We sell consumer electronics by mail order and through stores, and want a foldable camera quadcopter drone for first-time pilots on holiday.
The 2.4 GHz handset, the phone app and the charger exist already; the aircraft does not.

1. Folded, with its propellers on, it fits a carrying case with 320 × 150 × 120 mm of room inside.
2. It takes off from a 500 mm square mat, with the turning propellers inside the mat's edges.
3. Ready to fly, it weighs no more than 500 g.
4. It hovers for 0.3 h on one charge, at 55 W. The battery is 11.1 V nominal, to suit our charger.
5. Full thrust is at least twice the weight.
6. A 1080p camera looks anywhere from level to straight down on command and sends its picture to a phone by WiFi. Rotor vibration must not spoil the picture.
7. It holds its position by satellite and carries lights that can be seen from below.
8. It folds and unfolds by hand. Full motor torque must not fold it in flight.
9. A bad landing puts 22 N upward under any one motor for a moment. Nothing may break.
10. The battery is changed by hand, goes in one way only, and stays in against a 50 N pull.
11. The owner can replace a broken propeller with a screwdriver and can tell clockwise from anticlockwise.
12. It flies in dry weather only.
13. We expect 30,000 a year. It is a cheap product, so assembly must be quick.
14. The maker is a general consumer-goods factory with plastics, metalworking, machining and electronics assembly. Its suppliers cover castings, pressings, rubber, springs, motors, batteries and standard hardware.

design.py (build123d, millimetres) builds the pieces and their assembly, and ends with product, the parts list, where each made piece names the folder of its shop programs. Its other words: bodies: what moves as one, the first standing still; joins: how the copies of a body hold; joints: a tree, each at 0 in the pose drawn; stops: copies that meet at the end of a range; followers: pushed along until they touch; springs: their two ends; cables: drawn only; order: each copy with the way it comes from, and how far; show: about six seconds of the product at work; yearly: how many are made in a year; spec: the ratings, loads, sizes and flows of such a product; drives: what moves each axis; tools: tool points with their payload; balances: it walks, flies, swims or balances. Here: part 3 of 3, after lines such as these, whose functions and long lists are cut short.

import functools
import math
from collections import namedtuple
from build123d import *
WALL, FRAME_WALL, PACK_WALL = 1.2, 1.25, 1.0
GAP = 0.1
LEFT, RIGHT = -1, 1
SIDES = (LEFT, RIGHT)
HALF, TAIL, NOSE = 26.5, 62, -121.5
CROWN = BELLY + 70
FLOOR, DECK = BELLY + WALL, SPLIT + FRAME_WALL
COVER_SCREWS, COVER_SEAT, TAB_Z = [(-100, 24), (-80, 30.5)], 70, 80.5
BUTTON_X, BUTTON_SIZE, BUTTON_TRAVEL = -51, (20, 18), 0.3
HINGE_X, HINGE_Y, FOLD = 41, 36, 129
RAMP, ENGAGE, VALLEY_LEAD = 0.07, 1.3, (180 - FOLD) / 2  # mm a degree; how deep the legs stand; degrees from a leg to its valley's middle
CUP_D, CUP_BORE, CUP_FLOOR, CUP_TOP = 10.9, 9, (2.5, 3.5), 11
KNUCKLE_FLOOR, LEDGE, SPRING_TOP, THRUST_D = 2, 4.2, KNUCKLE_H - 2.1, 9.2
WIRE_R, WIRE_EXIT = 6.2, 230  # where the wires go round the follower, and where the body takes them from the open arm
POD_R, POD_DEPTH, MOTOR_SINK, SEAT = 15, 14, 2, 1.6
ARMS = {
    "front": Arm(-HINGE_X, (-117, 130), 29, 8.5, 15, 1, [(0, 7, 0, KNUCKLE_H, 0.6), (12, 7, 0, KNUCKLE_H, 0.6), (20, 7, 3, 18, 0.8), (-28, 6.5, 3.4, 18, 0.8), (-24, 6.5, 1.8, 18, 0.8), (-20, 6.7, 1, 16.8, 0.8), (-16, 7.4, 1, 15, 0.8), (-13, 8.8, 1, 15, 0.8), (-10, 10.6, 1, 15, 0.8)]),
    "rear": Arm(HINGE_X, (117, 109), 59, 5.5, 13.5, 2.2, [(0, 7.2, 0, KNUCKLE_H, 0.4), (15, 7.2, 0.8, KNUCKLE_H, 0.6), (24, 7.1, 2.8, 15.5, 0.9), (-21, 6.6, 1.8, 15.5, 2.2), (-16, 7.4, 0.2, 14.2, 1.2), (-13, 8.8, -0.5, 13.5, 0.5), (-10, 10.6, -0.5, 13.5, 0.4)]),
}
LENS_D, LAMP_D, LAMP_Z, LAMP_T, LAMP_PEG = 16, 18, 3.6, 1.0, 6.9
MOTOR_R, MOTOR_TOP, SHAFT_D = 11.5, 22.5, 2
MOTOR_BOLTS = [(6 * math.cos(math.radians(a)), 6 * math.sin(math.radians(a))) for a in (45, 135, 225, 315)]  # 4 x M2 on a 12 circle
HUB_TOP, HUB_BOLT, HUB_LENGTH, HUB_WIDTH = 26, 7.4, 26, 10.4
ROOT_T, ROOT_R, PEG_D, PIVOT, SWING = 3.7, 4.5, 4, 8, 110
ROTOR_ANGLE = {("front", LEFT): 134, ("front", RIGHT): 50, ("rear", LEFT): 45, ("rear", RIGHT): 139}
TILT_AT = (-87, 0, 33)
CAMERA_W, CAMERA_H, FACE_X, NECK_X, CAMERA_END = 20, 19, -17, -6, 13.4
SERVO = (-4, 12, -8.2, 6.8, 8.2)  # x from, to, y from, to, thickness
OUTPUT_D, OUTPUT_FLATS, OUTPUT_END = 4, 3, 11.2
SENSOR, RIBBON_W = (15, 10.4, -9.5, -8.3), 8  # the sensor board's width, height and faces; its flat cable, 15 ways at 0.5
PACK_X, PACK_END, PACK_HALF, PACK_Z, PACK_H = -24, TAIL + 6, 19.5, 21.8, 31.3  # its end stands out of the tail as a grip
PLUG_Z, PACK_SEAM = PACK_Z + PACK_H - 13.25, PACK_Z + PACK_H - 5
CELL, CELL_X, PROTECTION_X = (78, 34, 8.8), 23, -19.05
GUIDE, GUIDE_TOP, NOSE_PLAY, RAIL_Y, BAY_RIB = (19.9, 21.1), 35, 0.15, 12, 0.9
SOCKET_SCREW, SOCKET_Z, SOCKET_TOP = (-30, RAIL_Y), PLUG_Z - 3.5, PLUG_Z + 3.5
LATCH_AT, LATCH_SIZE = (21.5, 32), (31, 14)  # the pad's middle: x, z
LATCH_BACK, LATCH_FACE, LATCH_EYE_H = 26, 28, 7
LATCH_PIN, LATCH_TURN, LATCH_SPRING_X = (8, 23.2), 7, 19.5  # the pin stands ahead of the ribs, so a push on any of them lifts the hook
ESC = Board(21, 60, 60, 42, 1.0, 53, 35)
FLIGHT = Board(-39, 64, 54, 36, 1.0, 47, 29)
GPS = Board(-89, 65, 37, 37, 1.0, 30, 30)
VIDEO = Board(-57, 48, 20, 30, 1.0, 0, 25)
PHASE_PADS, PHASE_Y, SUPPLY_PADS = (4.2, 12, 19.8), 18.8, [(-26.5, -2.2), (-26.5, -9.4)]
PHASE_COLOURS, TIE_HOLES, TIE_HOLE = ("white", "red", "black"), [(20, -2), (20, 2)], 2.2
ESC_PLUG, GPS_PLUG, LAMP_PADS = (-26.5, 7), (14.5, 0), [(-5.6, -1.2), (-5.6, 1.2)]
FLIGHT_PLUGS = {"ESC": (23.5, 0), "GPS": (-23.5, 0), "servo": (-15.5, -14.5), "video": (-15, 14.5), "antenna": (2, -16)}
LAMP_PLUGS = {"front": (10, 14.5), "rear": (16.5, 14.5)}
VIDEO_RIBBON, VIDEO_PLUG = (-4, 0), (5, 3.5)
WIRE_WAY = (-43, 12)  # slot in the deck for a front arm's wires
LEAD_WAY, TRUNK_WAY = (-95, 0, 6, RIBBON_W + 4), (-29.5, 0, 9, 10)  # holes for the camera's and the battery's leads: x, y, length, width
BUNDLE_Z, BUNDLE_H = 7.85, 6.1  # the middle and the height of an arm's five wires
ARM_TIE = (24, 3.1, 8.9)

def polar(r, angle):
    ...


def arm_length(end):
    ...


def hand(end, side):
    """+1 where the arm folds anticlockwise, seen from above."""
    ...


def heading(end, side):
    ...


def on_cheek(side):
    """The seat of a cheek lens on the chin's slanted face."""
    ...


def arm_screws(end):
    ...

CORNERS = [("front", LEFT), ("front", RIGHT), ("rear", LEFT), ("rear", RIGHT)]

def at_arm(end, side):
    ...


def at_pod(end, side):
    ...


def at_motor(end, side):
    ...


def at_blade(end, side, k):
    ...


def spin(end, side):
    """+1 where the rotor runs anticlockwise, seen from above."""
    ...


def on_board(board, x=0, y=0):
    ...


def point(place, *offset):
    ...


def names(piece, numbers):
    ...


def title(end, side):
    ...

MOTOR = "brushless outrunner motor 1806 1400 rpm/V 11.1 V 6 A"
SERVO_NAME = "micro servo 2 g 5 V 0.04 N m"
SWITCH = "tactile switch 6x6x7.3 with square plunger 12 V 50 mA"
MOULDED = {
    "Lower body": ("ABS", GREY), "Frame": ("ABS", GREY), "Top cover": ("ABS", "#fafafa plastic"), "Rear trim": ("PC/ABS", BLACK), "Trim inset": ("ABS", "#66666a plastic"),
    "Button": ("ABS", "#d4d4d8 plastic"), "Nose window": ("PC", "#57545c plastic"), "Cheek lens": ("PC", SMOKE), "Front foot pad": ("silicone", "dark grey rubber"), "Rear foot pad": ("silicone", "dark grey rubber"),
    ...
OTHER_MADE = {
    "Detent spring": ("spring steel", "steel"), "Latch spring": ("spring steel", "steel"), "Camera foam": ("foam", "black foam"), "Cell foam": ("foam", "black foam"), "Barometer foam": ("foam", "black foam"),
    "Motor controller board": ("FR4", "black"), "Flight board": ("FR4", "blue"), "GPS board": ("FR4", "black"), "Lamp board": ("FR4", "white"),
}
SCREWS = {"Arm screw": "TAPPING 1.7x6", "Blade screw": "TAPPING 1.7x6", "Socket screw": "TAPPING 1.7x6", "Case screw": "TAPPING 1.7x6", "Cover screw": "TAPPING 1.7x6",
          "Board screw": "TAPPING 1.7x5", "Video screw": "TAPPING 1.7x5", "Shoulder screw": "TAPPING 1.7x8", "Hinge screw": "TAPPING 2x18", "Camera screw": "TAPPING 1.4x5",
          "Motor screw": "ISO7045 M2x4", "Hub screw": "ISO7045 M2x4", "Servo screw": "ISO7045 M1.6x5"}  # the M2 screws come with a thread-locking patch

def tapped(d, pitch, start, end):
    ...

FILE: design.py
pieces = {
    **{name: {"folder": name.lower().replace(" ", "_"), "material": material, "finish": finish} for name, (material, finish) in {**MOULDED, **OTHER_MADE}.items()},
    **{name: {"bought": size, "finish": "blackened steel"} for name, size in SCREWS.items()},
    "Latch pin": {"bought": "knurled pin 2x14 with flat head", "material": "steel", "finish": "steel", "grams": 0.38},
    "Camera pin": {"bought": "knurled pin 2x4", "material": "steel", "finish": "steel", "grams": 0.1},
    **{name: {"bought": "cable tie 1.8x60, trimmed", "material": "nylon", "finish": "black plastic", "grams": 0.05} for name in ("Cable tie", "Harness tie")},
    "Camera damper": {"bought": "gimbal damper ball 6x11, 30 Shore A, 0.18 N/mm", "material": "silicone", "finish": "dark grey rubber", "grams": 0.13},
    "Motor base": {"bought": MOTOR, "material": "aluminium", "finish": "#18181a paint", "grams": 3, "threads": [tapped(2, 0.4, (x, y, 0), (x, y, 3)) for x, y in MOTOR_BOLTS]},
    "Motor stator": {"bought": MOTOR, "material": "electrical steel", "finish": "steel", "grams": 4.6},
    "Motor winding": {"bought": MOTOR, "material": "copper", "finish": "copper", "grams": 3},
    "Motor bearing": {"bought": MOTOR, "material": "bearing steel", "finish": "steel", "grams": 0.2},
    "Motor bell": {"bought": MOTOR, "material": "steel", "finish": "#18181a paint", "grams": 8, "threads": [tapped(2, 0.4, (0, HUB_BOLT * side, MOTOR_TOP), (0, HUB_BOLT * side, 19.5)) for side in SIDES]},
    "Servo case": {"bought": SERVO_NAME, "material": "PC", "finish": "blue plastic", "grams": 1.9},
    "Servo output": {"bought": SERVO_NAME, "material": "acetal (POM)", "finish": "white plastic", "grams": 0.1, "threads": [tapped(1.6, 0.35, (0, OUTPUT_END, 0), (0, OUTPUT_END - 4.5, 0))]},
    "Camera module": {"bought": "camera module 1080p with M7 lens 3.3 V 0.4 W", "material": "glass", "finish": "#20262e plastic", "grams": 1.6},
    "Video module": {"bought": "WiFi video module 5 V 1.5 W", "material": "FR4", "finish": "green plastic", "grams": 4},
    "GPS antenna": {"bought": "ceramic GPS patch antenna 25x25x4", "material": "ceramic", "finish": "#d9b48f paint", "grams": 9},
    "Switch body": {"bought": SWITCH, "material": "PBT-GF30", "finish": "black plastic", "grams": 0.2},
    "Switch plunger": {"bought": SWITCH, "material": "PBT-GF30", "finish": "black plastic", "grams": 0.05},
    "Cell": {"bought": "lithium polymer pouch cell 3.7 V 1900 mAh 25 C", "material": "aluminium laminate", "finish": "aluminium", "grams": 42},
    "Protection board": {"bought": "3S battery protection and balance board 40 A with thermistor and 4-way blade plug", "material": "FR4", "finish": "black plastic", "grams": 3},
    "Battery socket": {"bought": "4-way blade battery socket 30 A", "material": "PBT-GF30", "finish": "black plastic", "grams": 2},
}

Z = [0, 0, 1]
bodies, joints, stops, followers, springs, drives, joins, order = {"fuselage": []}, [], [], [], [], [], [], []
blade_count, stowed = {1: 0, -1: 0}, {}
for n, corner in enumerate(CORNERS, 1):
    end, side = corner
    name, turn, two = title(*corner), hand(*corner), (2 * n - 1, 2 * n)
    arm, undercover = f"{name.capitalize()} arm-1", f"{name.capitalize()} undercover-1"
    cam_copy, follower_copy, spring_copy = f"Hinge cam-{n}", f"Cam follower-{n}", f"Detent spring-{n}"
    motor = [f"Motor base-{n}", f"Motor stator-{n}", f"Motor winding-{n}", *names("Motor bearing", two)]
    motor_screws, cover_screws = names("Motor screw", range(4 * n - 3, 4 * n + 1)), names("Arm screw", range(3 * n - 2, 3 * n + 1))
    inlays = [f"Arm inlay-{n}"] * (end == "front")
    blade_count[spin(*corner)] += 2
    pair = names("Anticlockwise blade" if spin(*corner) > 0 else "Clockwise blade", (blade_count[spin(*corner)] - 1, blade_count[spin(*corner)]))
    bodies[f"{name} arm"] = [arm, undercover, *motor, *motor_screws, *cover_screws, *inlays, f"Pod lens-{n}", f"Lamp board-{n}", spring_copy, f"Cable tie-{n}"]
    bodies[f"{name} follower"] = [follower_copy]
    bodies[f"{name} rotor"] = [f"Motor bell-{n}", f"Hub-{n}", f"Hub cap-{n}", *names("Blade screw", two), *names("Hub screw", two)]
    fold = {"name": f"{name} fold", "type": "hinge", "on": "fuselage", "moves": f"{name} arm", "at": point(at_arm(*corner)), "axis": [0, 0, turn], "range": [0, FOLD], "holds_by": [follower_copy, cam_copy]}
    lead = 1 if math.sin(math.radians(heading(*corner) - ROTOR_ANGLE[corner])) > 0 else -1
    trailing = {f"{name} blade 1": 90 * lead, f"{name} blade 2": -90 * lead}
    stowed.update(trailing)
    if end == "front":  # the rear arm folds first, and the blades trail
        fold["after"] = {f"{title('rear', side)} fold": FOLD, **trailing}
    joints += [fold,
               {"name": f"{name} detent", "type": "slide", "on": f"{name} arm", "moves": f"{name} follower", "at": point(at_arm(*corner)), "axis": Z, "range": [0, ENGAGE + 0.05]},
               {"name": f"{name} rotor", "type": "hinge", "on": f"{name} arm", "moves": f"{name} rotor", "at": point(at_motor(*corner)), "axis": [0, 0, spin(*corner)]}]
    stops += [{"joint": f"{name} fold", "at": at, "between": [undercover, "Lower body-1"]} for at in (0, FOLD)]
    followers.append({"joint": f"{name} detent", "between": [follower_copy, cam_copy], "toward": -1})
    springs.append({"copy": spring_copy, "from": [f"{name} arm", point(at_arm(*corner), 0, 0, SPRING_TOP)], "to": [f"{name} follower", point(at_arm(*corner), 0, 0, CUP_FLOOR[1])]})
    # 6.8 mN m per ampere. Hover: 6,300 rpm, 15 mN m, 1.15 N. The controller limits the current to 6 A: 10,300 rpm, 3 N.
    drives.append({"joint": f"{name} rotor", "by": [f"Motor stator-{n}", f"Motor bell-{n}"], "rated": 0.02, "peak": 0.04, "speed": 62000})
    for k, blade in enumerate(pair):
        bodies[f"{name} blade {k + 1}"] = [blade]
        joints.append({"name": f"{name} blade {k + 1}", "type": "hinge", "on": f"{name} rotor", "moves": f"{name} blade {k + 1}", "at": point(at_blade(*corner, k)), "axis": Z, "range": [-SWING, SWING], "holds_by": "load"})
        stops += [{"joint": f"{name} blade {k + 1}", "at": at, "between": [blade, f"Hub cap-{n}"]} for at in (-SWING, SWING)]
    joins += [[cam_copy, "Lower body-1", "press"], *[[copy, arm, "glue"] for copy in inlays]]
    order += [
        {"group": f"{name} undercover", "steps": [{"put": [undercover]}, *[{"put": [copy], "from": Z, "travel": 15} for copy in (f"Pod lens-{n}", f"Lamp board-{n}", follower_copy, spring_copy)]]},
        {"group": f"{name} arm", "steps": [
            {"put": [arm]}, *[{"put": [copy], "from": Z, "travel": 10} for copy in inlays], {"put": [*motor, f"Motor bell-{n}"], "from": Z, "travel": 20},
            {"put": motor_screws, "from": [0, 0, -1], "travel": 20}, {"put": [f"Cable tie-{n}"], "in_place": "tied"}, {"put": [f"@{name} undercover"], "from": [0, 0, -1], "travel": 25},
            {"put": cover_screws, "from": [0, 0, -1], "travel": 20}]},
        {"group": f"{name} propeller", "steps": [
            {"put": [f"Hub cap-{n}"]}, {"put": pair, "from": [0, 0, -1], "travel": 15}, {"put": [f"Hub-{n}"], "from": [0, 0, -1], "travel": 15}, {"put": names("Blade screw", two), "from": [0, 0, -1], "travel": 15}]},
    ]

bodies["camera"] = ["Camera head-1", "Camera tail-1", "Camera module-1", "Camera foam-1", "Servo case-1", *names("Camera screw", (1, 2))]
bodies["battery"] = ["Battery tray-1", "Battery lid-1", *names("Cell", (1, 2, 3)), "Cell foam-1", "Protection board-1"]
bodies["button"] = ["Button-1", "Switch plunger-1"]
joints.append({"name": "camera tilt", "type": "hinge", "on": "fuselage", "moves": "camera", "at": list(TILT_AT), "axis": [0, -1, 0], "range": [0, 90]})
drives.append({"joint": "camera tilt", "by": ["Servo output-1", "Servo case-1"], "rated": 0.02, "peak": 0.04, "speed": 60})

for n, (side, name) in enumerate(((LEFT, "left"), (RIGHT, "right")), 1):
    latch = f"{name.capitalize()} latch-1"
    bodies[f"{name} latch"] = [latch, f"Latch spring-{n}"]
    joints.append({"name": f"{name} latch", "type": "hinge", "on": "fuselage", "moves": f"{name} latch", "at": [LATCH_PIN[0], LATCH_PIN[1] * side, LATCH_AT[1]], "axis": [0, 0, -side], "range": [0, LATCH_TURN]})
    stops += [{"joint": f"{name} latch", "at": at, "between": [latch, "Lower body-1"]} for at in (0, LATCH_TURN)]
    springs.append({"copy": f"Latch spring-{n}", "from": ["fuselage", [LATCH_SPRING_X, GUIDE[1] * side, LATCH_AT[1]]], "to": [f"{name} latch", [LATCH_SPRING_X, LATCH_BACK * side, LATCH_AT[1]]]})
    order.append({"group": f"{name} latch", "steps": [{"put": [latch]}, {"put": [f"Latch spring-{n}"], "from": [0, -side, 0], "travel": 10}]})
    joins += [[f"Latch spring-{n}", latch, "press"], [f"Latch pin-{n}", "Lower body-1", "press"], [f"Cheek lens-{n}", "Lower body-1", "glue"], [f"Front foot pad-{n}", "Lower body-1", "press"], [f"Rear foot pad-{n}", "Lower body-1", "press"]]
joints += [
    {"name": "battery", "type": "slide", "on": "fuselage", "moves": "battery", "at": [TAIL, 0, PLUG_Z], "axis": [1, 0, 0], "range": [0, 90], "comes_out": True,
     "after": {"left latch": LATCH_TURN, "right latch": LATCH_TURN}, "holds_by": ["Left latch-1", "Battery tray-1"]},  # the right latch holds it too
    {"name": "button", "type": "slide", "on": "fuselage", "moves": "button", "at": [BUTTON_X, 0, CROWN], "axis": [0, 0, -1], "range": [0, BUTTON_TRAVEL], "holds_by": ["Switch plunger-1", "Switch body-1"]},
]
stops += [{"joint": "battery", "at": 0, "between": ["Battery tray-1", "Lower body-1"]},
          *[{"joint": "button", "at": at, "between": ["Switch plunger-1", "Switch body-1"]} for at in (0, BUTTON_TRAVEL)]]
joins += [["Trim inset-1", "Rear trim-1", "glue"], ["Nose window-1", "Frame-1", "glue"], ["Battery lid-1", "Battery tray-1", "weld"], ["Camera pin-1", "Camera carrier-1", "press"],
          ["Cell-1", "Battery tray-1", "glue"], ["Cell-2", "Cell-1", "glue"], ["Cell-3", "Cell-2", "glue"], ["Cell foam-1", "Cell-3", "glue"], ["Camera foam-1", "Camera module-1", "glue"],
          ["Motor controller board-1", "Frame-1", "snap"], ["GPS board-1", "Frame-1", "snap"],
          ["GPS antenna-1", "GPS board-1", "solder"], ["Switch body-1", "Flight board-1", "solder"], ["Barometer foam-1", "Top cover-1", "glue"], ["Button-1", "Switch plunger-1", "press"],
          *[[copy, plate, "snap"] for copy in names("Camera damper", (1, 2, 3, 4)) for plate in ("Camera carrier-1", "Frame-1")]]


def put(copies, way, travel):
    return {"put": copies, "from": way, "travel": travel}


DOWN, AFT, FORE = [0, 0, -1], [1, 0, 0], [-1, 0, 0]
order += [
    {"group": "camera tail", "steps": [{"put": ["Camera tail-1"]}, put(["Servo case-1", "Servo output-1"], FORE, 25)]},
    {"group": "camera", "steps": [{"put": ["Camera head-1"]}, put(["Camera module-1"], AFT, 15), put(["Camera foam-1"], AFT, 10), put(["@camera tail"], AFT, 10), put(names("Camera screw", (1, 2)), AFT, 25)]},
    {"group": "mount", "steps": [{"put": ["Camera carrier-1"]}, put(names("Camera damper", (1, 2, 3, 4)), Z, 10), put(["@camera"], DOWN, 20), put(["Servo screw-1"], [0, 1, 0], 10), put(["Camera pin-1"], [0, -1, 0], 10)]},
    {"group": "GPS", "steps": [{"put": ["GPS board-1"]}, put(["GPS antenna-1"], Z, 10)]},
    {"group": "flight board", "steps": [{"put": ["Flight board-1"]}, put(["Switch body-1", "Switch plunger-1"], Z, 10), put(["Button-1"], Z, 10)]},
    {"group": "frame", "steps": [
        {"put": ["Frame-1"]}, {"put": ["Nose window-1"], "path": [[2.4, 0, 0], [0, 0, 25]]}, put(["Video module-1"], DOWN, 20), put(names("Video screw", (1, 2)), DOWN, 20)]},
    {"group": "cover", "steps": [{"put": ["Top cover-1"]}, put(["Barometer foam-1"], DOWN, 10)]},
    {"group": "trim", "steps": [{"put": ["Rear trim-1"]}, put(["Trim inset-1"], Z, 15)]},
    {"group": "battery", "steps": [{"put": ["Battery tray-1"]}, *[put([c], Z, 30) for c in (*names("Cell", (1, 2, 3)), "Protection board-1", "Cell foam-1", "Battery lid-1")]]},
    {"put": ["Lower body-1"]},
    put(["Battery socket-1"], Z, 25), put(names("Socket screw", (1, 2)), Z, 25), put(names("Hinge cam", (1, 2, 3, 4)), Z, 30),
    *[put([f"Cheek lens-{n}"], list(on_cheek(side).z_dir), 15) for n, side in enumerate(SIDES, 1)],
    *[{"put": [f"@{name} latch"], "path": [[0, 1.8 * side, 0], [14.4, 0, 0], [0, 15 * side, 0]]} for side, name in ((LEFT, "left"), (RIGHT, "right"))],
    put(names("Latch pin", (1, 2)), Z, 40),
    put(["@front left arm"], Z, 45), put(["@front right arm"], Z, 45), put(["Left shoulder cap-1", "Right shoulder cap-1"], Z, 25), put(names("Hinge screw", (1, 2)), DOWN, 25),
    put(["@frame"], Z, 45), put(names("Case screw", (1, 2, 3, 4)) + names("Shoulder screw", (1, 2, 3, 4)), DOWN, 60),
    {"put": names("Cable tie", (5, 6)), "in_place": "tied"}, put(["@mount"], DOWN, 45),  # the flat cable is latched through the deck's window
    put(["Motor controller board-1"], Z, 25),
    put(["@rear left arm"], Z, 25), put(["@rear right arm"], Z, 25), {"put": ["Harness tie-1"], "in_place": "tied"},  # all power leads are soldered from above before they are tied
    put(["@flight board"], Z, 25), put(["@GPS"], Z, 25), put(names("Board screw", range(1, 5)), Z, 25),
    put(["@trim"], Z, 25), put(names("Hinge screw", (3, 4)), DOWN, 30),
    {"put": ["@cover"], "turn": {"at": [44, 0, TAB_Z], "axis": [0, 1, 0], "angle": 3}, "path": [[-6, 0, 0], [0, 0, 30]]}, put(names("Cover screw", (1, 2, 3, 4)), DOWN, 30),
    put(names("Front foot pad", (1, 2)) + names("Rear foot pad", (1, 2)), DOWN, 10),
    *[put([f"@{title(*c)} propeller"], Z, 20) for c in CORNERS], put(names("Hub screw", range(1, 9)), Z, 20),
    put(["@battery"], AFT, 95),  # its nose swings both latches aside on the way in
]

# Supply and wiring
#   11.1 V, 25 A at most, 5 A in hover: cells (47 A) > protection board (40 A, so only a short trips it) > blade socket (30 A) > 16 AWG pair > motor controller board.
#   Each rotor: its own gate driver and six-transistor bridge on that board, held to 6 A by a shunt and cut off when blocked
#   > three 24 AWG phase wires through hinge and arm, each to the pad marked with its colour.
#   11.1 V, 0.5 A and four throttle signals: seven-way lead > fuse on the flight board. The button closes a transistor switch,
#   which the processor holds until the next long press: it starts the converter and, by one core of that lead, feeds the four controllers and their gate drivers.
#   5 V, 0.8 A from the flight board's step-down converter: tilt servo (three-way lead), video module (four-way lead),
#   lamp boards (30 AWG pairs, switched front and rear).
#   3.3 V, 0.2 A: processor, inertial sensor, barometer, receiver, button; GPS and compass by a six-way lead.
#   The camera takes its supply from the video module by its 8 mm flat cable. Switching off, or pulling the battery, cuts all drives.
cables = []


def cable(d, colours, *runs, across=(0, 1, 0)):
    """One core for each colour, side by side. runs: a body and its points, in turn."""
    way = [(body, Vector(*p)) for body, points in zip(runs[::2], runs[1::2]) for p in points]
    steps = [(b[1] - a[1]).normalized() for a, b in zip(way, way[1:])]
    headings = [steps[0], *((a + b).normalized() for a, b in zip(steps, steps[1:])), steps[-1]]
    cores, rows = colours.split(), [Vector(*across)]
    for h in headings:
        rows.append((rows[-1] - h * h.dot(rows[-1])).normalized())
    for k, colour in enumerate(cores):
        shift = (k - (len(cores) - 1) / 2) * (d + GAP)
        through = [[body, [round(v, 2) for v in p + row * shift], [round(v, 3) for v in h]] for (body, p), h, row in zip(way, headings, rows[1:])]
        cables.append({"d": d, "finish": f"{colour} rubber", "through": through})


def into(board, place, lift=8):
    """The last stretch of a lead, down into a plug or pad."""
    return [point(on_board(board, *place), 0, 0, z) for z in (lift / 2, 0)]


ARM_WIRES = [(0.8, "white", 5.3), (0.8, "blue", 6.2), *[(1.3, colour, 7.35 + 1.4 * k) for k, colour in enumerate(PHASE_COLOURS[::-1])]]  # two for the lamp, three phases: d, colour, height
for end, side in CORNERS:
    arm, length, turn, off = ARMS[end], arm_length(end), hand(end, side), 3.8
    seat, lamp = arm.pod_top - MOTOR_SINK, arm.pod_top - POD_DEPTH + LAMP_Z + LAMP_T
    for k, (d, colour, high) in enumerate(ARM_WIRES):
        z, row = arm.z + high, high - BUNDLE_Z
        # Lamp boards and motors are not handed: on every arm the lamp's white core is plus, on pin 1 of its plug, and the phases leave in one order.
        if k < 2:
            x, y = LAMP_PADS[k][0], -turn * LAMP_PADS[k][1]
            inside = [(length + x, y, lamp), (length + x - 2.5, y, lamp + 1.7), (length - 13, y + 1, 5.6 + 0.5 * k), (length - 24, off - 1, high)]
        else:
            y = 1.4 * (3 - k) * turn
            inside = [(length - 8.6, y, seat + 2), (length - 9.4, y, seat - 1.5), (length - 13.5, y, seat - 3.5), (length - 20, y + 1.5, (seat - 3.5 + high) / 2)]
        inside += [(s, off, high) for s in (length - 32, arm_screws(end)[1])] + [(ARM_TIE[0], ARM_TIE[1], ARM_TIE[2] + row), (arm_screws(end)[0], off, high + 0.6), (9.5, off, high)]
        inside += [(*polar(WIRE_R, a), high) for a in (55, 85, 115, 145, 175)]
        x, y = polar(10.5, heading(end, RIGHT) + hand(end, RIGHT) * WIRE_EXIT)
        body, pad = [(arm.hinge_x + x, HINGE_Y + y, z)], PHASE_PADS[PHASE_COLOURS.index(colour)] if k > 1 else 0
        # In the body the wires lie in a free bow, which takes the 14 mm that folding pays out of the knuckle.
        if end == "front":
            (x, y), pad = WIRE_WAY, -pad
            body += [(x, 18, z - 2), *[(x, 15 + a, 42 + b) for a, b in (polar(8 - row, angle) for angle in (245, 200, 160))], (x, y + row, DECK - 2), (x, y + row, DECK + 2.4)]
            body += [(x + 3, y + row + 1.5, 60), (-35, 17 + k, 59), (-30 - k, 22, 63), (-29 + (k - 0.5) * side, 20.5, 73)] if k < 2 else [(x + 5, y + row, 61.6), (-27, 17.5 + row, 61.6), (-17, 21.8, 60 + 1.4 * (k - 1)), (ESC.x + pad - 8, 21.5, 61 + 1.4 * k)]
        else:
            x, low = ESC.x + TIE_HOLES[0][0], ESC.z + ESC.thick + BUNDLE_H / 2 + row
            body += [(46, 18, z), (51, 9, z), (48, 2, low + 0.8), (x + 1.5, 0.8, low), (x - 1.5, 0.8, low)]
            body += [(30, 4, 65 + k), (8, 9, 68 + k), (-14, 13, 73 + k)] if k < 2 else [(33.5, 2.5, low + 0.5), (min(ESC.x + pad, 34) - 2, 8, low + 1), (ESC.x + pad - 2.5, 14, 64.6)]
        board, (x, y) = (FLIGHT, (LAMP_PLUGS[end][0] + (k - 0.5) * side, LAMP_PLUGS[end][1])) if k < 2 else (ESC, (pad, PHASE_Y))
        cable(d, colour, f"{title(end, side)} arm", [point(at_arm(end, side), a, b * turn, c) for a, b, c in inside],
              "fuselage", [(a, b * side, c) for a, b, c in body] + (into(board, (x, y * side), 9) if k < 2 else [point(on_board(board, x, y * side), 0, 0, d / 2 - GAP)]))

for colour, y, (pad_x, pad_y) in zip(("red", "black"), (2.5, -2.5), SUPPLY_PADS):
    z = ESC.z + ESC.thick + 1.2
    cable(2.4, colour, "fuselage", [(-31, y, SOCKET_TOP), (-31, y, 52), (-27.5, y - 1, 59.3), (-19, (y + 2 * pad_y) / 3, z), (-11, pad_y, z), (ESC.x + pad_x, pad_y, z - 0.1)])
for k in range(3):  # each cell's two tabs; the board joins them in series
    z = PACK_Z + PACK_WALL + (k + 0.5) * CELL[2]
    for colour, y in (("red", 5), ("black", -5)):
        cable(1.5, colour, "battery", [(CELL_X - CELL[0] / 2, y * (-1) ** k, z), (PROTECTION_X, y * (-1) ** k, z)])
SIX_WAY = "red black white yellow green blue"
cable(0.8, SIX_WAY + " orange", "fuselage", [*into(ESC, ESC_PLUG, 16)[::-1], (-10.5, 3.5, 75), *into(FLIGHT, FLIGHT_PLUGS["ESC"], 10)])
cable(0.8, SIX_WAY, "fuselage", [(GPS.x + GPS_PLUG[0], 0, GPS.z), (GPS.x + GPS_PLUG[0], 0, 60.5), (-71.4, 0, 57.4), (-68.3, 0, 60.5), (-68.3, 0, 70), (-65.4, 0, 73), *into(FLIGHT, FLIGHT_PLUGS["GPS"], 9.6)])
TILT = Pos(*TILT_AT)
SLACK = [(-99, 44.8), (-101, 46.6), (-99, 48.4), (-96.3, 49.6), (LEAD_WAY[0], 53.5)]  # x, z: a loop over the camera that its tilt draws out
cable(0.6, "white black red", "camera", [point(TILT, *p) for p in ((SERVO[0], -2, 2.9), (-5.6, -2, 3.3), (-6.4, -2, 4.8), (-5.6, -2, 6.3), (-2.6, -2, 7), (-1.4, -2, 9.3), (-3.6, -2, 11.9))],
      "fuselage", [*((x + 0.7, -2, z) for x, z in SLACK), (-90, -2, 57.2), (-78, -2, 56), (-67, -3.5, 56), (-57, -16, 57), (-54.5, -21.5, 63), (-54.5, -20, 72), *into(FLIGHT, FLIGHT_PLUGS["servo"], 11)])  # the servo's lead: red on pin 1 (5 V), black on 2, white on 3 (signal)
cable(0.3, "orange", "camera", [point(TILT, *p) for p in ((SENSOR[3] - 0.5, 0, SENSOR[1] / 2), (-7.6, 0, 6.8), (-4.5, 0, 7.4), (-2.3, 0, 9), (-4, 0, 11.1))],
      "fuselage", [*((x, 0, z) for x, z in SLACK), (-90, 0, 56.2), (-78, 0, 55.2), (-66, 0, 55.4), *[point(on_board(VIDEO, *VIDEO_RIBBON), 0, 0, z) for z in (3.6, 1.6)]])  # the flat cable
cable(0.7, "red black white yellow", "fuselage", [*into(FLIGHT, FLIGHT_PLUGS["video"], 11)[::-1], (-54, 20, 72), (-53, 21.5, 63), (-52, 15, 58), (-52, 7, 58), *[point(on_board(VIDEO, *VIDEO_PLUG), 0, 0, z) for z in (5.5, 3)]], across=(1, 0, 0))
cable(1.1, "black", "fuselage", [(VIDEO.x + 6, -7, VIDEO.z - 2.4), (VIDEO.x + 6, -7, 40), (VIDEO.x + 4, -9.5, 23), (-44, -9.8, 16.5), (-10, -9, 16.5)])  # WiFi antenna
cable(0.8, "black", "fuselage", [*into(FLIGHT, FLIGHT_PLUGS["antenna"], 12)[::-1], (-42, -17, 76), (-60, -17, 76)])  # the receiver's quarter-wave antenna, which ends free

ROTORS = [f"{title(*c)} rotor" for c in CORNERS]
product = {
    "name": "Folding camera quadcopter",
    "yearly": 30000,
    "pieces": pieces, "bodies": bodies, "joins": joins, "joints": joints, "stops": stops, "followers": followers, "springs": springs, "drives": drives, "cables": cables, "order": order,
    "balances": True,
    "tools": [{"on": "Camera head-1", "at": [TILT_AT[0] + FACE_X, 0, TILT_AT[2]], "payload_kg": 0}],
    "show": [
        {"light": True, "seconds": 0.2},
        {"move": {**dict.fromkeys(ROTORS, 1080), "camera tilt": 90}, "seconds": 1.5, "steady": True},
        {"move": {**dict.fromkeys(ROTORS, 2160), "camera tilt": 0}, "seconds": 1.5, "steady": True},
        {"move": stowed, "seconds": 0.4},
        *[{"move": {f"{title(end, side)} fold": angle for side in SIDES}, "seconds": 0.7} for end, angle in (("rear", FOLD), ("front", FOLD), ("front", 0), ("rear", 0))],
        {"move": dict.fromkeys(stowed, 0), "seconds": 0.4},
    ],
    "spec": {
        "grams": 470,
        "volts": 11.1, "watts": 55, "run_hours": 0.3,
        "loads": [  # a landing on one pod at nearly five times the weight, which lasts a moment only, and a pull on the latched battery
            *[{"on": f"{title(end, LEFT).capitalize()} undercover-1", "newtons": 22, "way": Z, "at": point(at_pod(end, LEFT), 11, 0, 0)} for end in ARMS],
            {"on": "Battery tray-1", "newtons": 50, "way": AFT, "at": [PACK_END, 0, PLUG_Z - 3]},
        ],
    },
}
